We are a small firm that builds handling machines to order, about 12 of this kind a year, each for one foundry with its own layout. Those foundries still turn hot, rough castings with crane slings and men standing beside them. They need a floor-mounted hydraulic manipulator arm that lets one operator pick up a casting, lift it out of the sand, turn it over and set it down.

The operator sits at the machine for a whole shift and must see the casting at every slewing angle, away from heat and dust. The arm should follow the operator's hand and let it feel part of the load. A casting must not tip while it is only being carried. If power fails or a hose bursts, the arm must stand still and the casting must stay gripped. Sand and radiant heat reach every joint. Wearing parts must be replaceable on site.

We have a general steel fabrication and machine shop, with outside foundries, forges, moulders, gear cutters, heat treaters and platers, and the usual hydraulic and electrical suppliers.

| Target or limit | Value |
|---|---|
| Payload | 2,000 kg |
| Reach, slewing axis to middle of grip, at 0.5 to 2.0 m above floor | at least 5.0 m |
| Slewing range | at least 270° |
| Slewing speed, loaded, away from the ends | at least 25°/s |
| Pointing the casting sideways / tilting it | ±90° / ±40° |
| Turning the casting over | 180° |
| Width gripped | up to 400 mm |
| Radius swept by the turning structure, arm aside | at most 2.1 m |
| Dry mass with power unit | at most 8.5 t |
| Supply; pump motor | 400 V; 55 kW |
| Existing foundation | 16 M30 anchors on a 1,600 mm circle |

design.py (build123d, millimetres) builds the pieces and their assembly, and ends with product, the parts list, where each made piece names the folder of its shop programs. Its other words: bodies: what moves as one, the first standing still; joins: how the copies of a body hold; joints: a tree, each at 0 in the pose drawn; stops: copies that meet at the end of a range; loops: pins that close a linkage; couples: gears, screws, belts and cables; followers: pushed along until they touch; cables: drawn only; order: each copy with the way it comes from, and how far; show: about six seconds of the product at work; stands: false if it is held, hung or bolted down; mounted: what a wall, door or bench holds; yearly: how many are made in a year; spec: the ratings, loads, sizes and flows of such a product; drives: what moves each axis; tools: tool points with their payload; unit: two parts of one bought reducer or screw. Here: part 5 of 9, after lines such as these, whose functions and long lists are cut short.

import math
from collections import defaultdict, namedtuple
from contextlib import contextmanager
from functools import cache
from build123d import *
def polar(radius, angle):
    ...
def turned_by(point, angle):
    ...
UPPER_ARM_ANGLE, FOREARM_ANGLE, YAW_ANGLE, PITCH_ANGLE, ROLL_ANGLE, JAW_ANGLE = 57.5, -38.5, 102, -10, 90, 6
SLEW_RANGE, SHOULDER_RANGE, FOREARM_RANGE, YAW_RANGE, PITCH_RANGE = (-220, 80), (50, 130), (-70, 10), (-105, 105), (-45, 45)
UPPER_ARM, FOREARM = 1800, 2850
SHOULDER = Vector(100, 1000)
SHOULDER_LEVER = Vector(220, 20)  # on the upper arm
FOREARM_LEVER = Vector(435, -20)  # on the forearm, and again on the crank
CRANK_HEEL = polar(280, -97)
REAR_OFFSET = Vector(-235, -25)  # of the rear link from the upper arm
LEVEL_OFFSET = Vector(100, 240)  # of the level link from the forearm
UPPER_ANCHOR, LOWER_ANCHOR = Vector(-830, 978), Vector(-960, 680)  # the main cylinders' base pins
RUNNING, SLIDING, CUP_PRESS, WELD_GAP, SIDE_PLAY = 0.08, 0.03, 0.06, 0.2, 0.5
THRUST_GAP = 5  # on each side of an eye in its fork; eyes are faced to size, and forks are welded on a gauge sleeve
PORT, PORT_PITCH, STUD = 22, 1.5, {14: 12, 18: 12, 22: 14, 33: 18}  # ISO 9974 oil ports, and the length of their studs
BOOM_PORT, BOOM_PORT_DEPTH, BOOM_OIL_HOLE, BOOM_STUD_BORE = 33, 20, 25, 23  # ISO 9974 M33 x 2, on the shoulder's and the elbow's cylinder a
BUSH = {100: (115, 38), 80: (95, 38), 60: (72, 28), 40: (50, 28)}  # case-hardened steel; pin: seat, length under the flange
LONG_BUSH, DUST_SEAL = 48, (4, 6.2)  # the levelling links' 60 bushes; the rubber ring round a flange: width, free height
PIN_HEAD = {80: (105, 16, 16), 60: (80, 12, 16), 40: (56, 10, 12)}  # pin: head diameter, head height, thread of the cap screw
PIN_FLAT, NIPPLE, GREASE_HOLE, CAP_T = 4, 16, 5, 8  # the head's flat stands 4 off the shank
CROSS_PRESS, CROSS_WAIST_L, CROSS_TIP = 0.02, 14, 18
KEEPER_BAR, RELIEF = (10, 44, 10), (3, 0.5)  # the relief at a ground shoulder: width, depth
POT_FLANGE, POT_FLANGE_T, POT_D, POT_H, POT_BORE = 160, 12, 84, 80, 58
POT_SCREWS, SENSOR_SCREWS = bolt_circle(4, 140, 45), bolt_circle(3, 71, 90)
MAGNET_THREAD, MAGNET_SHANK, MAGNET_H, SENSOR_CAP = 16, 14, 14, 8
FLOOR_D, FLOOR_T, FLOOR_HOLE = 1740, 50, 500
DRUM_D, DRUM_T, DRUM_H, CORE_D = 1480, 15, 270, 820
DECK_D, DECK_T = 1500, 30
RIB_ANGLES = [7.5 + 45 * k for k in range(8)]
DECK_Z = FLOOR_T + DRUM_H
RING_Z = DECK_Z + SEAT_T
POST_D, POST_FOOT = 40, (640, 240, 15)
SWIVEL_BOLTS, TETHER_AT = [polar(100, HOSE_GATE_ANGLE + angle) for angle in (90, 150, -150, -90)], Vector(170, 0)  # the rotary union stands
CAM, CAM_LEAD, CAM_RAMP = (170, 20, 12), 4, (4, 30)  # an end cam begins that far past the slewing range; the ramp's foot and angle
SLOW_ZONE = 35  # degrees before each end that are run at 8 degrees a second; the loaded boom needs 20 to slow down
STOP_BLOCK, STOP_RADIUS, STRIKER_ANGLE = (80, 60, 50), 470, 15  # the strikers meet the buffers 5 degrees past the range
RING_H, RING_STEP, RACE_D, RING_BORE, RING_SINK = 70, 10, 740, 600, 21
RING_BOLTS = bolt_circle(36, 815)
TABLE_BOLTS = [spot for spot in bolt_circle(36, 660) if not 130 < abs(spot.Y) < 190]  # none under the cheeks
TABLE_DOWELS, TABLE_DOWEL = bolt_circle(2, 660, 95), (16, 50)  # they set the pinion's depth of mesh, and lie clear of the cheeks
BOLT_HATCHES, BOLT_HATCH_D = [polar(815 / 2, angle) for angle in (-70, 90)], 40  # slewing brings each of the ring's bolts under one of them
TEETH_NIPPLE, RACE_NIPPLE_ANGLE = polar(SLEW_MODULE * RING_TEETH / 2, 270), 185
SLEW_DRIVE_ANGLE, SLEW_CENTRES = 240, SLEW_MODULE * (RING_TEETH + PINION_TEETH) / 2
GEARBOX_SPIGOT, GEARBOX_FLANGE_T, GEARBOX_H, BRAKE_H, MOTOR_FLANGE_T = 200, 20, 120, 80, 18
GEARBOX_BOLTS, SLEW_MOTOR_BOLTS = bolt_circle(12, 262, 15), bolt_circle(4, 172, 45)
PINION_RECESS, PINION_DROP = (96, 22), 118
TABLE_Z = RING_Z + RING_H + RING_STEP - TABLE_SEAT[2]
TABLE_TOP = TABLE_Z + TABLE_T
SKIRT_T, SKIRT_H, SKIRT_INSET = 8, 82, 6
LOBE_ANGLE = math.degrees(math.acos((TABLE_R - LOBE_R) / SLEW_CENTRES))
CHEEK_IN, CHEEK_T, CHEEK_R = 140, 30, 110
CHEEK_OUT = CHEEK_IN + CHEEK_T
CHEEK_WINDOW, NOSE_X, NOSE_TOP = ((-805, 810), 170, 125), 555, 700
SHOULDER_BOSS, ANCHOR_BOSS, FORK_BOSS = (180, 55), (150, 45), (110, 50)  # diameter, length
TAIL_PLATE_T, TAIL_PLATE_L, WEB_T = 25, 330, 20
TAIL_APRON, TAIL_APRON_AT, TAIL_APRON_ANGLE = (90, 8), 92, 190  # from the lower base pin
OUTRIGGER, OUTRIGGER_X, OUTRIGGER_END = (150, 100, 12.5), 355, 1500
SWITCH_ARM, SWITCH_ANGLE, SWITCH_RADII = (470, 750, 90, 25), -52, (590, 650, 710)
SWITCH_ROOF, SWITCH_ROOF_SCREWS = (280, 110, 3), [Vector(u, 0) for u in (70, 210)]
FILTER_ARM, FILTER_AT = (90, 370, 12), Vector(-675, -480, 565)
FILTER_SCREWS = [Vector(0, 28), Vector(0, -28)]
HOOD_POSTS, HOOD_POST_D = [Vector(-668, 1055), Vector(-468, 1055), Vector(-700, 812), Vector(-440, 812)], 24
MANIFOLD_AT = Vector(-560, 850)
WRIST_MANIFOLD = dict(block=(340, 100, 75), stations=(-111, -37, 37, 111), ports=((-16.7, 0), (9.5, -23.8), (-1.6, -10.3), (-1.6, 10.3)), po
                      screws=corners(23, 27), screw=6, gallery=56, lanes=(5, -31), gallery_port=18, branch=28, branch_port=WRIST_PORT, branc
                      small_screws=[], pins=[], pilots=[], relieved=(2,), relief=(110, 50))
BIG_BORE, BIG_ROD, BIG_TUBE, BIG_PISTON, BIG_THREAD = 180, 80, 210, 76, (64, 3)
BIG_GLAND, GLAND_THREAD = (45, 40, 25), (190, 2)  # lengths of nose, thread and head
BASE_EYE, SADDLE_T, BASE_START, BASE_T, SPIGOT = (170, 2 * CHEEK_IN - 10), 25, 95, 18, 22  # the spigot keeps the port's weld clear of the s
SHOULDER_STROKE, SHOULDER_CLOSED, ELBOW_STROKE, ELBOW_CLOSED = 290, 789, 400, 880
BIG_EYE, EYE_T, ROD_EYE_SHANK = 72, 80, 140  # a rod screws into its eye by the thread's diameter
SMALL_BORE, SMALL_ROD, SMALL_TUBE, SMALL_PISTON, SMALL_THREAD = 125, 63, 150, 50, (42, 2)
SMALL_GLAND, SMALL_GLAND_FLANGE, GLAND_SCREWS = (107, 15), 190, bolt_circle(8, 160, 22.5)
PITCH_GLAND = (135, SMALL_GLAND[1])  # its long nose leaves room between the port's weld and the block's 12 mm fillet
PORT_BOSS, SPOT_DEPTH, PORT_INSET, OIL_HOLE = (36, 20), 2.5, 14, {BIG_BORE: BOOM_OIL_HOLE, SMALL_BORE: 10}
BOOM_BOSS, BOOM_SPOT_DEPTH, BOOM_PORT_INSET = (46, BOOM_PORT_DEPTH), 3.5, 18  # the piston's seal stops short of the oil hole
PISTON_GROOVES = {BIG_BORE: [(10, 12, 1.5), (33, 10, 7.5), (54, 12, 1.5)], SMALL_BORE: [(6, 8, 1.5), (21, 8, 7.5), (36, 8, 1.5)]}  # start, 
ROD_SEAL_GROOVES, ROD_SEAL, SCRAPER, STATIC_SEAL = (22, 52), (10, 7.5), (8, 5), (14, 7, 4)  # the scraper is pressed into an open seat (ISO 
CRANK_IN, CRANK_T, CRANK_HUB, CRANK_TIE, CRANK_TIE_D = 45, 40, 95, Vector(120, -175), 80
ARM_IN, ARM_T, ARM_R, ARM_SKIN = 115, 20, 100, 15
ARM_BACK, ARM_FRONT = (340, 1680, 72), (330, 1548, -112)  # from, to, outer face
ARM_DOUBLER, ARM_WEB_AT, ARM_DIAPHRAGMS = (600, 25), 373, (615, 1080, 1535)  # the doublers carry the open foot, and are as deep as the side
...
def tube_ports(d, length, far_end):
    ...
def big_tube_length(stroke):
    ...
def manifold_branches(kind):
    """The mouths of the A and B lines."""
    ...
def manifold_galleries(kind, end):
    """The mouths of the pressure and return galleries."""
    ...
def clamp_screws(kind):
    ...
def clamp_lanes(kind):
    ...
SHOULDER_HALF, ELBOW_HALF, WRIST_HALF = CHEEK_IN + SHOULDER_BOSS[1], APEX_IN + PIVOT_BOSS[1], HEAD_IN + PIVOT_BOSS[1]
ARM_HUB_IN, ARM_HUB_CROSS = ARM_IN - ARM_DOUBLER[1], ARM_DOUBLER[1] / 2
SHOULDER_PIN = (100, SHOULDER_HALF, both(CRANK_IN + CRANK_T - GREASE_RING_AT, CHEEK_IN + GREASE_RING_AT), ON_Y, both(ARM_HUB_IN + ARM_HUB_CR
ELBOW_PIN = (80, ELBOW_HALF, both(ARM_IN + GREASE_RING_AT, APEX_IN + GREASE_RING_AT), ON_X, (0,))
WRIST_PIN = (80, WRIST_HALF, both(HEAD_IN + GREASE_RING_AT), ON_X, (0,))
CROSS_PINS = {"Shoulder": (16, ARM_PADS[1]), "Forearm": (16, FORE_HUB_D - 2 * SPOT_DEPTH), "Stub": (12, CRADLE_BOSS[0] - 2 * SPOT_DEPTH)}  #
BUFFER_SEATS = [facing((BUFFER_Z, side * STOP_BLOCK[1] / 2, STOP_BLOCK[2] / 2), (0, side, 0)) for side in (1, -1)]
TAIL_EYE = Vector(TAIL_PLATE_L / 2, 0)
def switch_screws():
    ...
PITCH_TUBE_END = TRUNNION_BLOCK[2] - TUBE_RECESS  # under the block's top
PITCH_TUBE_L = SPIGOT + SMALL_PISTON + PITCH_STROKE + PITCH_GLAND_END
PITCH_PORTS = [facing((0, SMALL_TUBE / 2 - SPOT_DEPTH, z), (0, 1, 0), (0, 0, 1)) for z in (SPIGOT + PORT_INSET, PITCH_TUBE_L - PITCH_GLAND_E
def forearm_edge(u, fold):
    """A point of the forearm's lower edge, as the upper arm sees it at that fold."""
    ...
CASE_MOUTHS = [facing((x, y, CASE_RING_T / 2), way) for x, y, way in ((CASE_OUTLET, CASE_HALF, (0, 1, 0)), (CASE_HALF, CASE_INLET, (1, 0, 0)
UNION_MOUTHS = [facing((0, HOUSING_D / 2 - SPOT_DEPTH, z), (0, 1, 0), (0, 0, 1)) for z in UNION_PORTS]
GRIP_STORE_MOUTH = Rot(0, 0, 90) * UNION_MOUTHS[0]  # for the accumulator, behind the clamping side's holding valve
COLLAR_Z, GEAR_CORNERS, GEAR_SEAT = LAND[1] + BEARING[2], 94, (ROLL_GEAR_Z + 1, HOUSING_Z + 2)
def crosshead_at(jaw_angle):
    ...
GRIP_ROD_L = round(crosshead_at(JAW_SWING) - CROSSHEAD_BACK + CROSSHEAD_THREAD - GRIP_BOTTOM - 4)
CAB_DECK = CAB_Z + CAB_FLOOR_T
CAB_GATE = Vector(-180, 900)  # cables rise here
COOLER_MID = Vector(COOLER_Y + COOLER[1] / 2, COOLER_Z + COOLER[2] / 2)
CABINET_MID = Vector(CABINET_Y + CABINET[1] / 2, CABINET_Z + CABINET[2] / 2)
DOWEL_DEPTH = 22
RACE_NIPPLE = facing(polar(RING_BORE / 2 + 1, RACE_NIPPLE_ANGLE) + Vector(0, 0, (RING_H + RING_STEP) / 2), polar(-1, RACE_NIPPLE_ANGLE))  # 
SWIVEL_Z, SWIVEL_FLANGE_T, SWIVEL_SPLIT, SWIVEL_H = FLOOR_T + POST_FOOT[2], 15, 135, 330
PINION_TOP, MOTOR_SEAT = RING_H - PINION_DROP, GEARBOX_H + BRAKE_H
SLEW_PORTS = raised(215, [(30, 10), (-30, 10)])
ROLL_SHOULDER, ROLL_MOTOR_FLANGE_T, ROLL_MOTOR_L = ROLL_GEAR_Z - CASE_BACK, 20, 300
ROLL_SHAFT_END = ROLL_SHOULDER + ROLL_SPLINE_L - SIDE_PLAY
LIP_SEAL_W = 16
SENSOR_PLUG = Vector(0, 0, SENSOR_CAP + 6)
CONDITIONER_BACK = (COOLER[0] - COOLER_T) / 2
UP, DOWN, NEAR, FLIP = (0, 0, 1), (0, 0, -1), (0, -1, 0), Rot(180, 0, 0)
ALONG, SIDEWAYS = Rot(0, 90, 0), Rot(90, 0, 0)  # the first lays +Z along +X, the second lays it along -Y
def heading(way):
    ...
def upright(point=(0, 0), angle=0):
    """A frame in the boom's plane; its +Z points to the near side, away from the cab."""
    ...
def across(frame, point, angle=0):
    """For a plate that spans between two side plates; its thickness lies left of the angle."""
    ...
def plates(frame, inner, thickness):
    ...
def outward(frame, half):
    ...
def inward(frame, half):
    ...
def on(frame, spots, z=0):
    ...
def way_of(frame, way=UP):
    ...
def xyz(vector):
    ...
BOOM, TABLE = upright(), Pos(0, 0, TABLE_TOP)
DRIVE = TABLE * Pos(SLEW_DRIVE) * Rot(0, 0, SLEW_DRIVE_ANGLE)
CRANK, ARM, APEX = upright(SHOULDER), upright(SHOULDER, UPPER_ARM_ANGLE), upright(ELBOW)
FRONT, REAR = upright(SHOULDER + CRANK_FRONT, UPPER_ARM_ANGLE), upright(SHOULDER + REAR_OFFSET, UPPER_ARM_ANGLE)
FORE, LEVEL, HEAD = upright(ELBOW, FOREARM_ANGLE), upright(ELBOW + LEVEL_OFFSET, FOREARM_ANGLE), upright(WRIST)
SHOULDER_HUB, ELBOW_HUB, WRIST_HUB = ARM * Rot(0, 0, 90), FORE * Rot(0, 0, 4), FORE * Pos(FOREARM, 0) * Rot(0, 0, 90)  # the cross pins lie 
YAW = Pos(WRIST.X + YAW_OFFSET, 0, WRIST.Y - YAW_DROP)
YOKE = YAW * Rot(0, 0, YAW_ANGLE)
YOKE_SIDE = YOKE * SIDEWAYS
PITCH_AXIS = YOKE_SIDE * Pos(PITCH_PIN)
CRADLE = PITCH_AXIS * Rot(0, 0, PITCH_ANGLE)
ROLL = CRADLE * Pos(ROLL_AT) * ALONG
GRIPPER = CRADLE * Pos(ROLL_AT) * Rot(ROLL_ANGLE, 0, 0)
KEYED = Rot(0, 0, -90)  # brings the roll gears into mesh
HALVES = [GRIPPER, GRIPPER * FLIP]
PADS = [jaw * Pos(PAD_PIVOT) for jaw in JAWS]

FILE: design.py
CROSSHEAD = Vector(crosshead_at(JAW_ANGLE), CROSSHEAD_PIN)
GRIP_LINKS = [half * Pos(CROSSHEAD) * Rot(0, 0, heading(JAW_PIVOT + turned_by(JAW_ARM, JAW_ANGLE) - CROSSHEAD)) for half in HALVES]
MAIN_BLOCK = upright(MANIFOLD_AT, 90) * Pos(0, 0, CHEEK_OUT)
WRIST_BLOCK = FORE * Pos(WRIST_MANIFOLD_U, FORE_BELLY[2]) * SIDEWAYS
JUNCTION = FORE * Pos(STRIP_U, FORE_BELLY[2]) * SIDEWAYS
DOOR_AXIS = Pos(DOOR_HINGE)
DOOR_FACE = DOOR_AXIS * Rot(0, 0, 180) * Pos(0, DOOR_GAP + CAB_T - HINGE_OFFSET, 0) * SIDEWAYS
COOLER_BOX = Plane((CAB_REAR, COOLER_MID.X, COOLER_Z), x_dir=NEAR, z_dir=(-1, 0, 0)).location
COOLER_FLOOR = Pos(CAB_REAR - CONDITIONER_BACK, COOLER_MID.X, COOLER_Z)
SWITCHGEAR = Pos(CAB_REAR, CABINET_MID.X, CABINET_Z) * Rot(0, 0, 180)
BACKPLANE = SWITCHGEAR * Pos(CABINET_T + PANEL_GAP, 0, CABINET[2] / 2) * Plane.YZ.location
DESK = Pos(CONSOLE_AT.X, CONSOLE_AT.Y, CAB_DECK + CONSOLE[2] + CONSOLE_T)
MASTER_YAW = DESK * Pos(MASTER_AT) * Pos(0, 0, -CONSOLE_T)
MASTER_FOOT = MASTER_YAW * Pos(0, 0, MASTER_OUT)
MASTER_SHOULDER = MASTER_FOOT * Pos(0, MASTER_T - MASTER_SIDE, MASTER_RISE) * SIDEWAYS
MASTER_ARM = MASTER_SHOULDER * Pos(0, 0, MASTER_OUT) * Rot(0, 0, UPPER_ARM_ANGLE)
MASTER_ELBOW = MASTER_ARM * Pos(MASTER_UPPER, 0)
MASTER_HAND = MASTER_ELBOW * Pos(0, 0, MASTER_OUT) * Rot(0, 0, FOREARM_ANGLE - UPPER_ARM_ANGLE)
PACK = Pos(PACK_AT)
LID = PACK * Pos(0, 0, LID_TOP)
MOTOR = LID * Pos(0, 0, MOTOR_RAIL[2])
STARTER_WALL = PACK * Pos(TANK[0] / 2, PACK_WALL[0] / 2, PACK_TOP - PACK_WALL[1] / 2 + 5) * Plane.YZ.location

Ram = namedtuple("Ram", "frame length closed stroke extension")


def ram(side, start, pivot, lever, closed_length, stroke):
    """A cylinder from a pin to a lever; +X runs along it. Its extension turns the lever by an angle."""
    span = lambda angle: pivot + turned_by(lever, angle) - start
    return Ram(side * Pos(start) * Rot(0, 0, heading(span(0))), span(0).length, closed_length, stroke, lambda angle: round(span(angle).length - span(0).length, 2))


RAMS = {
    "shoulder": ram(BOOM, UPPER_ANCHOR, SHOULDER, turned_by(SHOULDER_LEVER, UPPER_ARM_ANGLE), SHOULDER_CLOSED, SHOULDER_STROKE),
    "elbow": ram(BOOM, LOWER_ANCHOR, SHOULDER, CRANK_HEEL, ELBOW_CLOSED, ELBOW_STROKE),
    "pitch": ram(YOKE_SIDE, TRUNNION, PITCH_PIN, turned_by(PITCH_TAIL, PITCH_ANGLE), PITCH_CLOSED, PITCH_STROKE),
}

Pivot = namedtuple("Pivot", "piece frame d half body")  # a headed pin; the head lies on the frame's +Z side, and the frame is turned so that the grease hole lies square to the load

PIVOTS = {
    "shoulder anchor": Pivot("Anchor pin", upright(UPPER_ANCHOR), 80, CHEEK_IN + ANCHOR_BOSS[1], "turret"),
    "elbow anchor": Pivot("Anchor pin", upright(LOWER_ANCHOR), 80, CHEEK_IN + ANCHOR_BOSS[1], "turret"),
    "lever": Pivot("Lever pin", ARM * Pos(SHOULDER_LEVER), 80, CRANK_IN + ARM_LEVER_BOSS[1], "upper arm"),
    "crank heel": Pivot("Crank pin", CRANK * Pos(CRANK_HEEL), 80, CRANK_IN + CRANK_T, "crank"),
    "crank front": Pivot("Crank pin", FRONT, 80, CRANK_IN + CRANK_T, "crank"),
    "forearm lever": Pivot("Forearm pin", FORE * Pos(FOREARM_LEVER), 80, CRANK_IN + FORE_BOSS[1], "forearm"),
    "fork": Pivot("Fork pin", REAR * Rot(0, 0, 180), 60, LEG_IN + LEG_T, "rear link"),
    "apex rear": Pivot("Apex pin", APEX * Pos(REAR_OFFSET) * Rot(0, 0, sum(SHOULDER_RANGE) / 2), 60, APEX_MID_IN + APEX_MID_T, "apex"),
    "apex front": Pivot("Apex pin", APEX * Pos(LEVEL_OFFSET) * Rot(0, 0, sum(FOREARM_RANGE) / 2), 60, APEX_MID_IN + APEX_MID_T, "apex"),
    "level": Pivot("Level pin", HEAD * Pos(LEVEL_OFFSET) * Rot(0, 0, sum(FOREARM_RANGE) / 2), 60, HEAD_IN + HEAD_T, "wrist head"),
    "tail": Pivot("Tail pin", CRADLE * Pos(PITCH_TAIL), 60, CRADLE_IN + CRADLE_T, "cradle"),
    **{f"jaw {k}": Pivot("Jaw pin", GRIPPER * Pos(JAW_PIVOT.X, side * JAW_PIVOT.Y) * Rot(0, 0, side * 45), 60, FINGER_IN + FINGER_T, "gripper") for k, side in ((1, 1), (2, -1))},
    **{f"pad {k}": Pivot("Link pin", at * Rot(0, 0, 90), 40, GRIP_LINK_IN + GRIP_LINK_T, f"pad {k}") for k, at in enumerate(PADS, 1)},
    **{f"link {k} {end}": Pivot("Link pin", at * place, 40, GRIP_LINK_IN + GRIP_LINK_T, f"grip link {k}")
       for k, at in enumerate(GRIP_LINKS, 1) for end, place in (("rear", Rot(0, 0, 180)), ("front", Pos(GRIP_LINK, 0)))},
}

# ================================================================ the record of assembly: places, bodies, joins and order
PLACES, BODIES, JOINS, ORDER = defaultdict(list), defaultdict(list), [], []
SENSORS, BANJOS, EARTHS, benches = [], {}, {}, [(ORDER, "base")]


@contextmanager
def bench(group, body):
    """What is put inside is built aside, and fitted later as one."""
    benches.append(([], body))
    yield
    ORDER.append({"group": group, "steps": benches.pop()[0]})


@contextmanager
def onto(body):
    benches.append((benches[-1][0], body))
    yield
    benches.pop()


def add_copy(piece, at, body=None):
    PLACES[piece].append(at)
    BODIES[body or benches[-1][1]].append(name := f"{piece}-{len(PLACES[piece])}")
    return name


def step(names, way, travel, **more):
    steps = benches[-1][0]
    steps.append({"put": names, **(more or {"from": xyz(way), "travel": travel})} if steps else {"put": names})


def put(piece, *places, way=UP, travel=400, body=None, singly=False, **joins):
    """Copies come in along their own way. A join names one copy or a list, for every new copy; a tuple, for each in turn."""
    names, batches = [add_copy(piece, at, body) for at in places], defaultdict(list)
    for k, (name, at) in enumerate(zip(names, places)):
        batches[tuple(xyz(way_of(at, way))), singly and name].append(name)
        for how, others in joins.items():
            others = others[k] if isinstance(others, tuple) else others
            JOINS.extend([name, other, how] for other in ([others] if isinstance(others, str) else others))
    for (direction, _), batch in batches.items():
        step(batch, direction, travel)
    return names if len(names) > 1 else names[0]


def put_unit(at, *parts, way=UP, travel=600, path=None):
    """The parts of one bought unit, as (piece, body) or (piece, body, place)."""
    names = [add_copy(piece, own[0] if own else at, body) for piece, body, *own in parts]
    step(names, way_of(at, way), travel, **({"path": [xyz(way_of(at, move)) for move in path]} if path else {}))
    return names


def put_ring(piece, *places):
    """Seals and guide rings are sprung into their grooves."""
    step([add_copy(piece, at) for at in places], None, None, in_place="opened")


def fit(group, way=UP, travel=3000, **more):
    step(["@" + group], way, travel, **more)


def screws(kind, d, length, *places, travel=None, singly=False):
    return put(f"{kind} M{d}x{length}", *places, travel=travel or length + 10, singly=singly)


def keeper(pivot, plate):
    _, frame, d, half, _ = PIVOTS[pivot]
    put("Keeper", frame * Pos(-d / 2 - PIN_FLAT - KEEPER_BAR[0] - 0.2, 0, half), weld=plate)


def close_pin(pivot):
    """Pushes the pin through, and fits its cap and nipple."""
    piece, frame, d, half, body = PIVOTS[pivot]
    (_, high, thread), end = PIN_HEAD[d], frame * FLIP * Pos(0, 0, half + SIDE_PLAY)
    with onto(body):
        put(piece, frame * Pos(0, 0, half), travel=2 * half + 10)
        put(f"Pin cap {d}", end, travel=20)
        screws("Bolt", thread, {16: 25, 12: 20}[thread], end * Pos(0, 0, CAP_T))
        put("Grease nipple", frame * Pos(0, 0, half + high), travel=20)


def goes_on(*moves):
    """The last step's way out goes on by these moves."""
    last = benches[-1][0][-1]
    if moves:
        last["path"] = [xyz(move) for move in (Vector(last.pop("from")) * last.pop("travel"), *moves)]


def cross_pins(name, frame, places, *held, pin_way=(), nut_way=()):
    """Driven in from -X; each is held by the pin and by one hub. The ways lead on to the outside, from the pin and from the far nut."""
    (size, grip), (pin, *hubs), axes = CROSS_PINS[name], held, [frame * facing((0, 0, z), (-1, 0, 0)) for z in places]
    put(f"{name} cross pin", *axes, travel=grip + 2 * CROSS_TIP + 4, press=tuple([pin, hub] for hub in hubs))
    goes_on(*pin_way)
    put(f"Nut M{size}", *[end for at in axes for end in outward(at, grip / 2)], travel=CROSS_TIP + 2)
    goes_on(*nut_way)


def earth_stud(name, at, sheet):
    put("Earth stud", at, travel=20, weld=sheet)
    EARTHS[name] = at


def bushes(d, places, seats, kind="Bush", sealed=True):
    names = put(f"{kind} {d}", *places, travel=(BUSH[d][1] if kind == "Bush" else LONG_BUSH) + 2, press=seats)
    if sealed:
        put(f"Dust seal {d}", *places, travel=10, press=tuple(names))


def angle_sensor(at, turning, fixed):
    """The magnet turns with one body, pot and sensor stand on the other."""
    put("Sensor magnet", at, travel=30, body=turning)
    with onto(fixed):
        put("Sensor pot", at, travel=30)
        screws("Bolt", 8, 25, *on(at, POT_SCREWS, POT_FLANGE_T))
        put("Angle sensor", at * Pos(0, 0, POT_H), travel=POT_H)
        screws("Socket screw", 5, 16, *on(at, SENSOR_SCREWS, POT_H + SENSOR_CAP))
    SENSORS.append(at * Pos(0, 0, POT_H) * Pos(SENSOR_PLUG))


def hose_clamp(piece, kind, at):
    """Both halves and the inserts; +X lies along the clamp, +Z out of the face that carries it."""
    put(piece, at * Pos(0, CLAMP_T / 2, 0) * SIDEWAYS, way=(0, 1, 0), travel=60)
    for x, d in zip(clamp_lanes(kind), kind["lines"]):
        put(f"Clamp insert {d}", at * Pos(x, 0, kind["high"]) * SIDEWAYS, way=(0, 1, 0), travel=30)
    put(piece, at * Pos(0, -CLAMP_T / 2, 2 * kind["high"]) * Rot(-90, 0, 0), way=(0, -1, 0), travel=60)
    screws("Bolt", 8, 65 if kind is HOSE_CLAMP else 40, *on(at, clamp_screws(kind), 2 * kind["high"]))


def holding_valves(name, ports, angles, pieces=("Holding valve", "Holding valve"), port=PORT):
    BANJOS[name] = [at * Rot(0, 0, angle) for at, angle in zip(ports, angles)]
    for piece, at in zip(pieces, BANJOS[name]):
        put(piece, at, travel=STUD[port] + 2)


def valve_seat(kind, k):
    return Pos(kind["stations"][k], 0, kind["block"][2] + kind["relief"][1] * (k in kind["relieved"]))


def valve_block(name, kind, at, tee_angles, ends, bolt_l, screw_l):
    """The manifold with its valves and fittings; ends names what closes the galleries at -X and at +X."""
    top, tees = kind["block"][2], [at * mouth * Rot(0, 0, angle) for mouth, angle in zip(manifold_branches(kind), tee_angles * len(kind["stations"]))]
    with bench(f"{name.lower()} valves", benches[-1][1]):
        put(f"{name} manifold", at)
        put(f"{name} tee", *tees)
        for fitting, end in zip(ends, (-1, 1)):
            put(f"{fitting} M{kind['gallery_port']}", *[at * mouth for mouth in manifold_galleries(kind, end)])
        put(f"{name} relief plate", *[at * Pos(kind["stations"][k], 0, top) for k in kind["relieved"]])
        for k in range(len(kind["stations"])):
            seat = valve_seat(kind, k)
            put(f"{name} valve", at * seat)
            for size, spots in ((kind["screw"], kind["screws"]), (6, kind["small_screws"])):
                if spots:
                    screws("Socket screw", size, screw_l + round(seat.position.Z - top), *on(at * seat, spots, kind["valve"][2]))
    fit(f"{name.lower()} valves", way_of(at), 600)
    screws("Socket screw", kind["bolt"], bolt_l, *on(at, kind["bolts"], top))
    return tees


# ================================================================ 1: base and slewing ring
floor_flange = put("Floor flange", Pos())
core = put("Base core", Pos(0, 0, FLOOR_T), weld=floor_flange)
post_foot = put("Post foot", Pos(0, 0, FLOOR_T), weld=floor_flange)
put("Sensor post", Pos(0, 0, FLOOR_T + POST_FOOT[2]), weld=post_foot)
ribs = put("Base rib", *[Rot(0, 0, a) * Pos(CORE_D / 2, DRUM_T / 2, FLOOR_T + DRUM_H / 2) * SIDEWAYS for a in RIB_ANGLES], way=(0, 1, 0), weld=[floor_flange, core])
outer_drum = put("Base drum", Pos(0, 0, FLOOR_T), weld=[floor_flange, *ribs])
ring_seat = put("Ring seat", Pos(0, 0, DECK_Z), weld=core)
deck = put("Base deck", Pos(0, 0, DECK_Z), weld=[outer_drum, ring_seat])
for radius, end, side in ((SWITCH_RADII[0], 1, 1), (SWITCH_RADII[2], 0, -1)):
    angle = SWITCH_ANGLE + SLEW_RANGE[end] + side * math.degrees((CAM[0] / 2 + CAM_LEAD) / radius)
    put("Limit cam", Rot(0, 0, angle) * Pos(radius - CAM[1] / 2, 0, DECK_Z + DECK_T) * Plane.YZ.location, way=(0, 1, 0), weld=deck)
slow_cam = put("Slow cam", Pos(0, 0, DECK_Z + DECK_T) * Rot(0, 0, SWITCH_ANGLE + SLEW_RANGE[1] - SLOW_ZONE), weld=deck)
STOP = Pos(STOP_RADIUS + STOP_BLOCK[2], 0) * Rot(0, -90, 0)
BUFFER_BLOCK = Rot(0, 0, SLEW_DRIVE_ANGLE + sum(SLEW_RANGE) / 2 + 180) * Pos(0, 0, DECK_Z + DECK_T) * STOP
put("Buffer block", BUFFER_BLOCK, way=(1, 0, 0), weld=deck)
for seat in BUFFER_SEATS:
    put_unit(BUFFER_BLOCK * seat, ("Buffer foot", "base"), ("Buffer rubber", "base"), travel=40)
SWIVEL = Pos(0, 0, SWIVEL_Z)
put_unit(SWIVEL, ("Swivel stator", "base"), ("Swivel rotor", "turret"))
screws("Socket screw", 12, 35, *on(SWIVEL, SWIVEL_BOLTS, SWIVEL_FLANGE_T))
_, inner_ring = put_unit(Pos(0, 0, RING_Z), ("Slewing ring outer", "base"), ("Slewing ring inner", "turret"))
screws("Socket screw", 20, 80, *raised(RING_Z + RING_H - RING_SINK, RING_BOLTS))
put("Dowel 16x50", *raised(RING_Z + RING_H + RING_STEP - DOWEL_DEPTH, TABLE_DOWELS), travel=60, body="turret", press=inner_ring)
put("Grease nipple", Pos(0, 0, RING_Z) * RACE_NIPPLE, travel=20, body="turret")

# ================================================================ 2: turret and slew drive
TAIL_WAY = (UPPER_ANCHOR - LOWER_ANCHOR).normalized()
TAIL = across(BOOM, LOWER_ANCHOR + left_of(TAIL_WAY) * CHEEK_R, heading(TAIL_WAY))
SKIRTS = Pos(0, 0, TABLE_Z - SKIRT_H) * Rot(0, 0, SLEW_DRIVE_ANGLE)
SWITCHES, FILTER = TABLE * Rot(0, 0, SWITCH_ANGLE), Pos(FILTER_AT)
with bench("turret", "turret"):
    table = put("Turntable", Pos(0, 0, TABLE_Z))
    skirt = put("Skirt", SKIRTS * Rot(0, 0, LOBE_ANGLE), way=DOWN, weld=table)
    put("Lobe skirt", SKIRTS, way=DOWN, weld=[table, skirt])
    put("Slew stop", *[Rot(0, 0, SLEW_DRIVE_ANGLE + angle) * Pos(0, 0, TABLE_Z - STOP_BLOCK[0]) * STOP for angle in both(STRIKER_ANGLE)], way=(-1, 0, 0), weld=table)
    cheeks = tuple(put(piece, at, way=(0, 1, 0), weld=table) for piece, at in zip(("Near cheek", "Far cheek"), plates(BOOM, CHEEK_IN, CHEEK_T)))
    put("Nose web", across(BOOM, (NOSE_X - 35, TABLE_TOP), 90), way=(1, 0, 0), weld=[table, *cheeks])
    put("Middle web", across(BOOM, (-460, TABLE_TOP), 90), way=(1, 0, 0), travel=800, weld=[table, *cheeks])
    put("Tail plate", TAIL, weld=list(cheeks))
    put("Tail apron", across(BOOM, LOWER_ANCHOR + polar(TAIL_APRON_AT, TAIL_APRON_ANGLE), TAIL_APRON_ANGLE - 90) * Pos(-TAIL_APRON[0] / 2, 0), weld=list(cheeks))
    shoulder_bosses = tuple(put("Shoulder boss", *outward(CRANK, CHEEK_IN), weld=cheeks))
    fork_bosses = tuple(put("Fork boss", *outward(REAR, CHEEK_OUT - FORK_BOSS[1]), weld=cheeks))
    for name in ("shoulder anchor", "elbow anchor"):
        keeper(name, put("Anchor boss", *outward(PIVOTS[name].frame, CHEEK_IN), weld=cheeks)[0])
    outriggers = put("Outrigger", *[facing((side * OUTRIGGER_X, CHEEK_OUT, TABLE_TOP + OUTRIGGER[1] / 2), (0, 1, 0), (-1, 0, 0)) for side in (-1, 1)], weld=[table, cheeks[1]])
    earth_stud("turret", facing((OUTRIGGER[0] / 2 - OUTRIGGER_X, CAB_GATE.Y + 260, TABLE_TOP + OUTRIGGER[1] / 2), (1, 0, 0), NEAR), outriggers[0])
    put("Switch arm", SWITCHES * Pos(SWITCH_ARM[0], 0), weld=table)
    put("Filter arm", FILTER, way=NEAR, weld=cheeks[0])
    put("Hood post", *on(BOOM, HOOD_POSTS, CHEEK_OUT), weld=cheeks[0])
    bushes(100, inward(CRANK, CHEEK_IN), shoulder_bosses)
    bushes(60, outward(REAR, CHEEK_OUT), fork_bosses, "Long bush")
fit("turret")
with onto("turret"):
    screws("Bolt", 20, 70, *on(TABLE, TABLE_BOLTS))
    screws("Bolt", 12, 55, TABLE * Pos(TETHER_AT))
    put("Access plug", *on(TABLE, BOLT_HATCHES), travel=20, press=table)
    put("Grease nipple", TABLE * Pos(TEETH_NIPPLE), travel=20)
    angle_sensor(TABLE, "base", "turret")
    with bench("slew drive", "turret"):
        put_unit(DRIVE, ("Slew gearbox", "turret"), ("Slew gearbox output", "slew pinion"), ("Slew gearbox input", "slew rotor"))
        with onto("slew pinion"):
            put("Slew pinion", DRIVE * Pos(0, 0, -PINION_DROP), way=DOWN)
            washer = DRIVE * Pos(0, 0, PINION_RECESS[1] - PINION_DROP) * FLIP
            put("Pinion washer", washer)
            screws("Bolt", 16, 25, washer * Pos(0, 0, CAP_T))
    fit("slew drive")
    screws("Socket screw", 12, 35, *on(DRIVE, GEARBOX_BOLTS, GEARBOX_FLANGE_T))
    SLEW_MOTOR = DRIVE * Pos(0, 0, MOTOR_SEAT)
    put("Slew brake", DRIVE * Pos(0, 0, GEARBOX_H))
    put_unit(SLEW_MOTOR, ("Slew motor", "turret"), ("Slew motor shaft", "slew rotor"))
    screws("Socket screw", 12, 120, *on(SLEW_MOTOR, SLEW_MOTOR_BOLTS, MOTOR_FLANGE_T))
    holding_valves("slew", [SLEW_MOTOR * port for port in SLEW_PORTS], (90, 90))
    for radius, plunger_body in zip(SWITCH_RADII, ("turret", "slow switch", "turret")):  # the end switches meet their cams only past the range
        put_unit(SWITCHES * Pos(radius, 0), ("Limit switch", "turret"), ("Limit switch plunger", plunger_body), way=(0, 1, 0), travel=150)
    screws("Socket screw", 6, 35, *on(SWITCHES * Pos(SWITCH_ARM[0], 0), switch_screws(), SWITCH_ARM[3]))
    switch_roof = SWITCHES * Pos(SWITCH_ARM[0], 0, SWITCH_ARM[3] + PANEL_GAP)
    put("Panel spacer", *on(switch_roof, SWITCH_ROOF_SCREWS, -PANEL_GAP), travel=20)
    put("Switch roof", switch_roof, travel=40)
    screws("Bolt", 8, 40, *on(switch_roof, SWITCH_ROOF_SCREWS, SWITCH_ROOF[2]))
    put("Pressure filter", FILTER, way=(-1, 0, 0))
    screws("Bolt", 10, 25, *on(FILTER, FILTER_SCREWS, FILTER_ARM[2]))
    put("Eye bolt", TAIL * Pos(TAIL_EYE) * Pos(0, 0, TAIL_PLATE_T), travel=40)


# ================================================================ 3: cylinders, on the bench
def gland_with_seals(piece, bore, rod, at, length):
    gland = put(piece, at)
    put_ring(f"Rod seal {rod}", *[at * Pos(0, 0, z) for z in ROD_SEAL_GROOVES])
    put(f"Scraper {rod}", at * Pos(0, 0, length - SCRAPER[0]), travel=20, press=gland)
    put_ring(f"Gland seal {bore}", at * Pos(0, 0, STATIC_SEAL[0]))


def piston_with_seals(bore, at):
    (first, _, _), (middle, _, _), (last, _, _) = PISTON_GROOVES[bore]
    length, (_, pitch) = (BIG_PISTON, BIG_THREAD) if bore == BIG_BORE else (SMALL_PISTON, SMALL_THREAD)
    put_ring(f"O ring {bore}", at * Pos(0, 0, length - 2.5 * pitch))
    put(f"Piston {bore}", at, way=DOWN)
    put_ring(f"Piston seal {bore}", at * Pos(0, 0, middle))
    put_ring(f"Guide ring {bore}", *[at * Pos(0, 0, z + 0.05) for z in (first, last)])


def port_bosses(wall, *places, piece="Port boss", size=PORT_BOSS):
    """Gives their mouths."""
    put(piece, *places, travel=30, weld=wall)
    return [at * Pos(0, 0, size[1]) for at in places]


def main_cylinder(name, tail_angles):
    frame, length, closed_length, stroke, _ = RAMS[name]
    axis, tube_l = frame * ALONG, big_tube_length(stroke)
    tube = axis * Pos(0, 0, BASE_START + BASE_T)
    piston_at = tube * Pos(0, 0, SPIGOT + length - closed_length)
    with bench(f"{name} gland", f"{name} barrel"):
        gland_with_seals("Gland 180", BIG_BORE, BIG_ROD, tube * Pos(0, 0, tube_l - sum(BIG_GLAND[:2])), sum(BIG_GLAND))
    with bench(f"{name} rod", f"{name} rod"):
        put(f"{name.title()} rod", piston_at)
        rod_eye = put("Rod eye", frame * Pos(length, 0, -EYE_T / 2) * Rot(0, 0, 180), way=(-1, 0, 0))
        bushes(80, outward(frame * Pos(length, 0), EYE_T / 2), rod_eye)
        fit(f"{name} gland", way_of(axis, DOWN), 800)
        piston_with_seals(BIG_BORE, piston_at)
    with bench(f"{name} cylinder", f"{name} barrel"):
        barrel = put(f"{name.title()} tube", tube)
        mouths = port_bosses(barrel, *[tube * port for port in tube_ports(BIG_TUBE, tube_l, sum(BIG_GLAND[:2]))], piece="Boom port boss", size=BOOM_BOSS)
        base = put("Cylinder base", axis * Pos(0, 0, BASE_START), way=DOWN, weld=barrel)
        saddles = put("Saddle", *plates(frame, 20, SADDLE_T), way=(-1, 0, 0), weld=base)
        base_eye = put("Base eye", frame * Pos(0, 0, -BASE_EYE[1] / 2), way=(-1, 0, 0), weld=saddles)
        bushes(80, outward(frame, BASE_EYE[1] / 2), base_eye)
        fit(f"{name} rod", way_of(axis), 800)
        holding_valves(name, mouths, tail_angles, 2 * ["Boom holding valve"], BOOM_PORT)


main_cylinder("shoulder", (0, -115))
main_cylinder("elbow", (-105, -55))

# ================================================================ 4: crank, front link and upper arm
with bench("front link", "front link"):
    link_tube = put("Front link tube", FRONT * ALONG * Pos(0, 0, FRONT_SHANKS[0] + FRONT_CAP_T))
    foot_cap = put("Front link cap", FRONT * ALONG * Pos(0, 0, FRONT_SHANKS[0]), way=DOWN, weld=link_tube)
    head_cap = put("Front link cap", FRONT * ALONG * Pos(0, 0, UPPER_ARM - FRONT_SHANKS[1] - FRONT_CAP_T), weld=link_tube)
    link_foot = put("Front link foot", FRONT * Pos(0, 0, -EYE_T / 2), way=(-1, 0, 0), weld=foot_cap)
    link_head = put("Front link head", FRONT * Pos(UPPER_ARM, 0, -FRONT_HEAD_T / 2) * Rot(0, 0, 180), way=(-1, 0, 0), weld=head_cap)
    bushes(80, outward(FRONT, EYE_T / 2), link_foot)
    bushes(80, outward(FRONT * Pos(UPPER_ARM, 0), FRONT_HEAD_T / 2), link_head)
with bench("crank", "crank"):
    tie = put("Crank tie", CRANK * Pos(CRANK_TIE) * Pos(0, 0, 10 - CRANK_IN - CRANK_T))
    near, far = plates(CRANK, CRANK_IN, CRANK_T)
    crank_plates = (put("Crank plate", near, weld=tie), put("Crank plate", far, way=DOWN, weld=tie))
    keeper("crank heel", crank_plates[0])
    keeper("crank front", crank_plates[0])
    bushes(100, outward(CRANK, CRANK_IN + CRANK_T), crank_plates)
    fit("front link", way_of(FRONT, (1, 0, 0)), 400)
    close_pin("crank front")
with bench("upper arm", "upper arm"):
    near, far = plates(ARM, ARM_IN, ARM_T)
    far_side = put("Upper arm far side", far)
    near_doubler, far_doubler = plates(ARM, ARM_HUB_IN, ARM_DOUBLER[1])
    doublers = [put("Upper arm doubler", far_doubler, weld=far_side)]
    skins = [put("Upper arm back", across(ARM, (ARM_BACK[0], ARM_BACK[2] - ARM_SKIN)), way=NEAR, weld=[far_side, *doublers]),
             put("Upper arm front", across(ARM, (ARM_FRONT[0], ARM_FRONT[2])), way=NEAR, weld=[far_side, *doublers])]
    put("Upper arm web", across(ARM, (ARM_WEB_AT, ARM_FRONT[2] + ARM_SKIN), 90), way=NEAR, weld=[*doublers, *skins])
    doublers.insert(0, put("Upper arm doubler", near_doubler, weld=skins))
    put("Upper arm diaphragm", *[across(ARM, (u, ARM_FRONT[2] + ARM_SKIN), 90) for u in ARM_DIAPHRAGMS], way=NEAR, weld=[far_side, *skins])
    arm_sides = (put("Upper arm near side", near, weld=[*skins, doublers[0]]), far_side)
    put("Upper arm lug", *[ARM * Pos(spot.X, ARM_BACK[2], spot.Y) for spot in ARM_LUGS], way=(0, 1, 0), weld=skins[0])
    arm_hubs = put("Upper arm hub", *outward(SHOULDER_HUB, ARM_HUB_IN), weld=tuple(map(list, zip(arm_sides, doublers))))
    keeper("lever", put("Lever boss", *outward(ARM * Pos(SHOULDER_LEVER), CRANK_IN), weld=tuple(map(list, zip(arm_sides, doublers))))[0])
    near, far = plates(ARM, ARM_IN + ARM_T, ARM_HEAD_DOUBLER)
    head_doublers = (put("Elbow doubler", near, weld=arm_sides[0]), put("Elbow doubler", far, way=DOWN, weld=far_side))
    bushes(80, inward(APEX, ARM_IN), tuple(put("Elbow boss", *outward(APEX, ARM_IN), weld=tuple(map(list, zip(arm_sides, head_doublers))))))
    put("Fold stop", *plates(ARM, ARM_IN - FOLD_PAD[2] - 2, FOLD_PAD[2]), way=(0, -1, 0), weld=skins[1])
    fold_at, fold_seat = ARM * Pos(forearm_edge(330, FOLD_SWITCH)), ARM_IN + ARM_T + ARM_HEAD_DOUBLER
    put("Fold bracket", fold_at * Pos(0, 0, -fold_seat - FOLD_BRACKET[2]), way=DOWN, weld=head_doublers[1])
    FOLD_EYE = fold_at * FLIP * Pos(0, 0, FORE_OUT + FOLD_SENSOR[2])
    with bench("fold sensor", "upper arm"):
        put("Fold sensor", FOLD_EYE)
        put("Sensor nut", fold_at * FLIP * Pos(0, 0, fold_seat + FOLD_BRACKET[2]), travel=60)
    fit("fold sensor", way_of(FOLD_EYE), 80)
    put("Sensor nut", fold_at * Pos(0, 0, -fold_seat), travel=40)
    put("Type plate", ARM * Pos(0, 0, ARM_IN + ARM_T), travel=20)
    screws("Pan screw", 4, 8, *on(ARM, TYPE_PLATE_SCREWS, ARM_IN + ARM_T + TYPE_PLATE[2]))


def live(piece, frame, sizes, body, crossed_by, *hubs, **ways):
    _, half, _, _, crossed_at = sizes
    with onto(body):
        cross_pins(crossed_by, frame, crossed_at, put(piece, frame, travel=2 * half + 10), *hubs, **ways)
        put("Grease nipple", frame * FLIP * Pos(0, 0, half), travel=20)


fit("elbow cylinder", path=[[160, 0, 0], [0, 0, 1500]])
close_pin("elbow anchor")
fit("crank", way_of(ARM, (1, 0, 0)), 2000)
close_pin("crank heel")
fit("shoulder cylinder", UP, 1500)
close_pin("shoulder anchor")
fit("upper arm", way_of(ARM, (1, 0, 0)), 2000)
live("Shoulder pin", SHOULDER_HUB, SHOULDER_PIN, "upper arm", "Shoulder", *arm_hubs)
angle_sensor(CRANK * Pos(0, 0, SHOULDER_HALF), "upper arm", "turret")
close_pin("lever")

# ================================================================ 5: forearm, apex, links and wrist head
with bench("forearm", "forearm"):
    near, far = plates(FORE, FORE_IN, FORE_T)
    far_side = put("Forearm far side", far)
    skins = [put("Forearm top", across(FORE, (FORE_TOP[0], FORE_TOP[2] - FORE_SKIN)), way=NEAR, weld=far_side),
             put("Forearm belly", across(FORE, (FORE_BELLY[0], FORE_BELLY[2])), way=NEAR, weld=far_side)]
    keel = put("Forearm keel", across(FORE, FORE_KEEL[0], heading(FORE_KEEL[1] - FORE_KEEL[0])), way=NEAR, weld=[far_side, skins[1]])
    near_doubler, far_doubler = plates(FORE, FORE_IN - FORE_DOUBLER[1], FORE_DOUBLER[1])
    doublers = [put("Forearm doubler", far_doubler, weld=[far_side, skins[0], keel])]
    web = put("Forearm web", across(FORE, (FORE_WEB[0], FORE_TOP[2] - FORE_SKIN - FORE_WEB[1]), 90), way=NEAR, weld=[*doublers, skins[0]])
    doublers.insert(0, put("Forearm doubler", near_doubler, weld=[skins[0], keel, web]))
    put("Forearm diaphragm", *[across(FORE, (u, FORE_BELLY[2] + FORE_SKIN), 90) for u in FORE_DIAPHRAGMS], way=NEAR, weld=[far_side, *skins])
    fore_sides = (put("Forearm near side", near, weld=[*skins, keel, doublers[0]]), far_side)
    elbow_hub, wrist_hub = put("Forearm hub", *[at * Pos(0, 0, -FORE_OUT) for at in (ELBOW_HUB, WRIST_HUB)], weld=([*fore_sides, *doublers], list(fore_sides)))
    keeper("forearm lever", put("Forearm boss", *outward(FORE * Pos(FOREARM_LEVER), CRANK_IN), weld=tuple(map(list, zip(fore_sides, doublers))))[0])
    earth_stud("forearm", FORE * facing((260, FORE_TOP[2], -70), (0, 1, 0), (-1, 0, 0)), skins[0])
    put("Hose guard", FORE * Pos(GUARD[0], FORE_EDGE) * ALONG, way=(0, -1, 0), weld=list(fore_sides))
    WRIST_TEES = valve_block("Wrist", WRIST_MANIFOLD, WRIST_BLOCK, [-55, 55], ("Screw plug", "Hose union"), 85, 40)
    put("Terminal block", JUNCTION)
    screws("Pan screw", 4, 10, *on(JUNCTION, STRIP_SCREWS, 5))
    put("Junction seal", *[across(FORE, (u - JUNCTION_SEAL[0] / 2, FORE_BELLY[2] - JUNCTION_SEAL[2])) for u in (JUNCTION_PROFILE[0][0] + COVER_T, JUNCTION_PROFILE[-1][0] - COVER_T)], way=DOWN, travel=40, glue=skins[1])
fit("forearm", way_of(FORE, (0, 1, 0)), 1500)
close_pin("forearm lever")
with bench("apex", "apex"):
    near, far = plates(APEX, APEX_IN, APEX_T)
    far_side = put("Apex side", far)
    ties = put("Apex tie", *on(APEX, APEX_TUBES, -APEX_IN - APEX_T - 4), weld=far_side)
    webs = [put("Apex web", at, weld=ties) for at in plates(APEX, APEX_MID_IN, APEX_MID_T)[::-1]]
    earth_stud("apex", APEX * facing((-95, 62, -APEX_IN - APEX_T), DOWN, (-0.75, 0.66, 0)), far_side)
    keeper("apex rear", webs[1])
    keeper("apex front", webs[1])
    apex_sides = (put("Apex side", near, weld=ties), far_side)
    bushes(80, inward(APEX, APEX_IN), tuple(put("Pivot boss", *outward(APEX, APEX_IN), weld=apex_sides)))
fit("apex", way_of(APEX, polar(1, 120)), 600)
live("Elbow pin", ELBOW_HUB, ELBOW_PIN, "forearm", "Forearm", elbow_hub, nut_way=(way_of(ELBOW_HUB, polar(1, -55)) * 330, Vector(NEAR) * 600))
angle_sensor(APEX * Pos(0, 0, ELBOW_HALF), "forearm", "apex")
with bench("rear link", "rear link"):
    bar = put("Rear link bar", across(REAR, (0, -REAR_BAR[1] / 2)))
    near, far = plates(REAR, LEG_IN, LEG_T)
    legs = [put("Fork leg", near, weld=bar), put("Fork leg", far, way=DOWN, weld=bar)]
    BRIDGE_TOP = across(REAR, (BRIDGE_AT, LEG_W / 2 + BRIDGE[1]))
    put("Fork bridge", BRIDGE_TOP * Pos(0, 0, -BRIDGE[1]), weld=legs)
    rear_eye = put("Rear link eye", REAR * Pos(UPPER_ARM, 0, -LINK_EYE_T / 2) * Rot(0, 0, 180), way=(-1, 0, 0), weld=bar)
    keeper("fork", legs[0])
    bushes(60, outward(REAR * Pos(UPPER_ARM, 0), LINK_EYE_T / 2), rear_eye, "Long bush")
fit("rear link", way_of(REAR, (0, 1, 0)), 1500)
close_pin("fork")
close_pin("apex rear")
with bench("wrist head", "wrist head"):
    HEAD_PLATE = HEAD * Pos(HEAD_FACE, 0) * Plane.YZ.location
    head_plate = put("Head plate", HEAD_PLATE)
    head_sides = tuple(put("Head side", *plates(HEAD, HEAD_IN, HEAD_T), way=(-1, 0, 0), weld=head_plate))
    lugs = put("Head lug", *plates(HEAD, HEAD_IN + HEAD_T - HEAD_BOSS[1] + 2, HEAD_LUG[2]), way=(-1, 0, 0), weld=head_plate)
    keeper("level", put("Head boss", *outward(HEAD * Pos(LEVEL_OFFSET), HEAD_IN + HEAD_T - HEAD_BOSS[1]), weld=tuple(map(list, zip(head_sides, lugs))))[0])
    bushes(80, inward(HEAD, HEAD_IN), tuple(put("Pivot boss", *outward(HEAD, HEAD_IN), weld=head_sides)))
    put_unit(YAW, ("Yaw actuator", "wrist head"), ("Yaw actuator shaft", "yoke", YOKE), way=(1, 0, 0))
    screws("Bolt", 24, 60, *[at * FLIP for at in on(HEAD_PLATE, HEAD_BOLTS)])
    angle_sensor(YAW * Pos(0, 0, YAW_H), "yoke", "wrist head")
fit("wrist head", (1, 0, 0), 600)
live("Wrist pin", WRIST_HUB, WRIST_PIN, "forearm", "Forearm", wrist_hub)
angle_sensor(HEAD * Pos(0, 0, WRIST_HALF), "forearm", "wrist head")
with bench("level link", "level link"):
    axis, tube_end = LEVEL * ALONG, FOREARM - LEVEL_SHANK - LEVEL_DISC_T
    level_tube = put("Level tube", axis * Pos(0, 0, LEVEL_SHANK + LEVEL_DISC_T))
    sleeve_end = put("Sleeve end", axis * Pos(0, 0, tube_end + LEVEL_DISC_T) * FLIP, way=DOWN, weld=level_tube)
    sleeve = put("Level sleeve", axis * Pos(0, 0, tube_end - LEVEL_SLEEVE[2]), way=DOWN, travel=FOREARM, weld=sleeve_end)
    put("Level collar", axis * Pos(0, 0, tube_end - LEVEL_SLEEVE[2] - LEVEL_DISC_T), way=DOWN, travel=FOREARM, weld=[level_tube, sleeve])
    plug = put("Level plug", axis * Pos(0, 0, LEVEL_SHANK), way=DOWN, weld=level_tube)
    for end, angle, disc in ((0, 0, plug), (FOREARM, 180, sleeve_end)):
        level_eye = put("Level eye", LEVEL * Pos(end, 0, -LINK_EYE_T / 2) * Rot(0, 0, angle), way=(-1, 0, 0), weld=disc)
        bushes(60, outward(LEVEL * Pos(end, 0), LINK_EYE_T / 2), level_eye, "Long bush")
fit("level link", UP, 1000)
close_pin("apex front")
close_pin("level")

# ================================================================ 6: yoke, pitch cylinder, roll unit and gripper
with bench("yoke", "yoke"):
    yoke_top = put("Yoke top", YOKE * Pos(0, 0, -YOKE_TOP_T))
    inside = [put("Yoke drum", YOKE * Pos(0, 0, YOKE_FLOOR_T - YOKE_DEPTH), way=DOWN, weld=yoke_top),
              put("Yoke web", across(YOKE_SIDE, (sum(YOKE_WEB), YOKE_FLOOR_T - YOKE_DEPTH), 90), way=(-1, 0, 0), weld=yoke_top)]
    yoke_floor = put("Yoke floor", YOKE * Pos(0, 0, -YOKE_DEPTH), way=DOWN, weld=inside)
    near, far = plates(YOKE_SIDE, YOKE_IN, YOKE_T)
    yoke_cheeks = tuple(put("Yoke cheek", at, way=way, weld=[yoke_top, yoke_floor, inside[1]]) for at, way in ((near, UP), (far, DOWN)))
    for spot in (PITCH_PIN, TRUNNION):
        bushes(60, inward(YOKE_SIDE * Pos(spot), YOKE_IN), yoke_cheeks)
fit("yoke", path=[[0, 0, -12], xyz(way_of(YOKE, (900, 0, 0)))])
with onto("yoke"):
    screws("Bolt", 20, 70, *[at * FLIP for at in on(YOKE, YAW_BOLTS, -YOKE_TOP_T)])

PITCH_RAM = RAMS["pitch"]
PITCH_BLOCK = PITCH_RAM.frame * ALONG * Pos(0, 0, TRUNNION_BLOCK[2] / 2)
PITCH_TUBE = PITCH_BLOCK * Pos(0, 0, -PITCH_TUBE_END - PITCH_TUBE_L)


def small_gland(name, piece, sizes, at, body):
    with bench(f"{name} gland", body):
        gland_with_seals(piece, SMALL_BORE, SMALL_ROD, at * Pos(0, 0, -sizes[0]), sum(sizes))


small_gland("pitch", "Pitch gland", PITCH_GLAND, PITCH_BLOCK, "pitch barrel")
with bench("pitch rod", "pitch rod"):
    piston_at = PITCH_TUBE * Pos(0, 0, SPIGOT + PITCH_RAM.length - PITCH_CLOSED)
    put("Pitch rod", piston_at)
    pitch_eye = put("Pitch eye", PITCH_RAM.frame * Pos(PITCH_RAM.length, 0, -SMALL_EYE_T / 2) * Rot(0, 0, 180), way=(-1, 0, 0))
    bushes(60, outward(PITCH_RAM.frame * Pos(PITCH_RAM.length, 0), SMALL_EYE_T / 2), pitch_eye)
    fit("pitch gland", way_of(PITCH_BLOCK, DOWN), 600)
    piston_with_seals(SMALL_BORE, piston_at)
with bench("pitch cylinder", "pitch barrel"):
    trunnion = put("Trunnion block", PITCH_BLOCK * Pos(0, 0, -TRUNNION_BLOCK[2]))
    pitch_tube = put("Pitch tube", PITCH_TUBE, way=DOWN, weld=trunnion)
    put("Pitch cap", PITCH_TUBE * Pos(0, 0, -PITCH_CAP_T), way=DOWN, weld=pitch_tube)
    mouths = port_bosses(pitch_tube, *[PITCH_TUBE * port for port in PITCH_PORTS])
    fit("pitch rod", way_of(PITCH_BLOCK), 600)
    screws("Bolt", 12, 30, *on(PITCH_BLOCK, GLAND_SCREWS, SMALL_GLAND[1]))
    holding_valves("pitch", mouths, (90, 90))

small_gland("grip", "Gland 125", SMALL_GLAND, ROLL * Pos(0, 0, FLANGE_FACE), "gripper")
with bench("grip rod", "grip rod"):
    piston_at = ROLL * Pos(0, 0, CROSSHEAD.X - CROSSHEAD_BACK + CROSSHEAD_THREAD - GRIP_ROD_L)
    put("Grip rod", piston_at)
    fit("grip gland", way_of(ROLL, DOWN), 600)
    piston_with_seals(SMALL_BORE, piston_at)
with bench("roll housing", "cradle"):
    housing = put("Roll housing", ROLL)
    case_front = put("Gear case front", ROLL * Pos(0, 0, HOUSING_Z), way=DOWN, weld=housing)
    put("Needle bearing", ROLL * Pos(ROLL_MOTOR) * Pos(0, 0, HOUSING_Z), way=DOWN, travel=40, press=case_front)
    put_ring("Union seal", *[ROLL * Pos(0, 0, z) for z in UNION_SEALS])
    REAR_BEARING, FRONT_BEARING = ROLL * Pos(0, 0, HOUSING_Z), ROLL * Pos(0, 0, COLLAR_Z) * FLIP
    put("Bearing cup", REAR_BEARING, FRONT_BEARING, way=DOWN, press=housing)
    put("Bearing cone", FRONT_BEARING, way=DOWN, body="gripper")
    put("Lip seal", ROLL * Pos(0, 0, HOUSING_END - LIP_SEAL_W), press=housing)
    with onto("gripper"):
        spindle = put("Spindle", ROLL * KEYED, travel=500)
        put("Bearing cone", REAR_BEARING, way=DOWN)
        put("Roll gear", ROLL * KEYED * Pos(0, 0, ROLL_GEAR_Z), way=DOWN)
        put("Spindle nut", ROLL * Pos(0, 0, ROLL_GEAR_Z) * FLIP)
        fit("grip rod", way_of(ROLL), 600)
        screws("Bolt", 12, 30, *on(ROLL, GLAND_SCREWS, FLANGE_FACE + SMALL_GLAND[1]))
    holding_valves("grip", [ROLL * mouth for mouth in UNION_MOUTHS], (90, 110), ("Clamp check valve", "Release check valve"))
    put("Grip accumulator", ROLL * GRIP_STORE_MOUTH, travel=STUD[PORT] + 2)
ROLL_DRIVE = ROLL * Pos(ROLL_MOTOR) * Pos(0, 0, CASE_BACK)
with bench("cradle", "cradle"):
    case_back = put("Gear case back", ROLL * Pos(0, 0, CASE_BACK))
    cradle_sides = tuple(put("Cradle side", *plates(CRADLE, CRADLE_IN, CRADLE_T), way=(-1, 0, 0), weld=case_back))
    STUBS = outward(CRADLE * Rot(0, 0, -15), YOKE_IN - THRUST_GAP)  # the cross pins go in over the tail pin
    cradle_bosses = put("Cradle boss", *[at * Pos(0, 0, -CRADLE_BOSS[1]) for at in STUBS], weld=cradle_sides)
    keeper("tail", put("Tail boss", *outward(CRADLE * Pos(PITCH_TAIL), CRADLE_IN + CRADLE_T - TAIL_BOSS[1]), weld=cradle_sides)[0])
    put("Pilot ring", ROLL_DRIVE * FLIP * Pos(0, 0, -PILOT_RECESS[1]), travel=10)
    put_unit(ROLL_DRIVE, ("Roll motor", "cradle"), ("Roll motor shaft", "roll pinion", ROLL_DRIVE * KEYED), path=[(0, 0, -12), (0, -38, 0), (0, 0, -70), (0, -400, 0)])
    screws("Socket screw", 12, 35, *[at * FLIP for at in on(ROLL_DRIVE, ROLL_MOTOR_BOLTS, -ROLL_MOTOR_FLANGE_T)], singly=True)
    with onto("roll pinion"):
        put("Roll pinion", ROLL_DRIVE * KEYED * Pos(0, 0, ROLL_SHOULDER))
        washer = ROLL_DRIVE * Pos(0, 0, ROLL_SHAFT_END + SIDE_PLAY)
        put("Roll pinion washer", washer)
        screws("Bolt", 12, 20, washer * Pos(0, 0, ROLL_WASHER_T))
    ring_at = ROLL * Pos(0, 0, CASE_BACK + CASE_BACK_T)
    put("Dowel 12x40", *on(ring_at, CASE_DOWELS, -CASE_DOWEL[1] / 2), travel=50, press=case_back)
    case_ring = put("Gear case ring", ring_at)
    put("Dowel 12x40", *on(ring_at, CASE_DOWELS, CASE_RING_T - CASE_DOWEL[1] / 2), travel=50, press=case_ring)
    CASE_UNIONS = [ring_at * at for at in CASE_MOUTHS[:2]]
    put("Hose union M18", *CASE_UNIONS, travel=20)
    put("Screw plug M18", ring_at * CASE_MOUTHS[2], travel=20)
    fit("roll housing", way_of(ROLL), 600)
    screws("Bolt", 16, 130, *on(ROLL, CASE_BOLTS, HOUSING_Z + CASE_FRONT_T), singly=True)
    put("Tail seal", ROLL * Pos(0, 0, CASE_BACK + TAIL_SEAL[2]) * FLIP, travel=20, press=case_back)
    angle_sensor(ROLL * Pos(0, 0, CASE_BACK) * FLIP, "gripper", "cradle")
    fit("pitch cylinder", way_of(PITCH_BLOCK, DOWN), 600)
    close_pin("tail")
fit("cradle", way_of(YOKE, (1, 0, 0)), 1500)
for body, stubs, hubs in (("pitch barrel", outward(PITCH_RAM.frame * Rot(0, 0, -90), YOKE_IN - THRUST_GAP), 2 * [trunnion]), ("cradle", STUBS, cradle_bosses)):
    with onto(body):
        for at, hub in zip(stubs, hubs):
            sensed = at is STUBS[1]
            cross_pins("Stub", at, [-STUB_CROSS], put("Sensor stub pin" if sensed else "Stub pin", at), hub, pin_way=[way_of(CRADLE, polar(1, 60)) * 600] * (body == "cradle"))
            put("Grease nipple", at * (FLIP * Pos(0, 0, STUB[1]) if sensed else Pos(0, 0, STUB_JOURNAL)), travel=20)
angle_sensor(outward(PITCH_AXIS, YOKE_IN + YOKE_T)[1], "cradle", "yoke")

with bench("gripper body", "gripper"):
    palm = put("Gripper flange", ROLL * Pos(0, 0, FLANGE_FACE))
    gripper_sides = tuple(put("Gripper side", *plates(GRIPPER, FINGER_IN, FINGER_T), way=(1, 0, 0), weld=palm))
    put("Gripper rib", *[at * Rot(90, 0, 0) * Pos(0, 0, -FINGER_RIB[2] / 2) for at in outward(GRIPPER * Pos(FLANGE_FACE + PALM_T, 0), FINGER_IN + FINGER_T)],
        way=(0, 1, 0), weld=tuple([side, palm] for side in gripper_sides))
    for name in ("jaw 1", "jaw 2"):
        put("Jaw boss", *outward(PIVOTS[name].frame, FINGER_IN + FINGER_T - JAW_BOSS[1]), weld=gripper_sides)
        keeper(name, gripper_sides[0])
fit("gripper body", way_of(ROLL), 600)
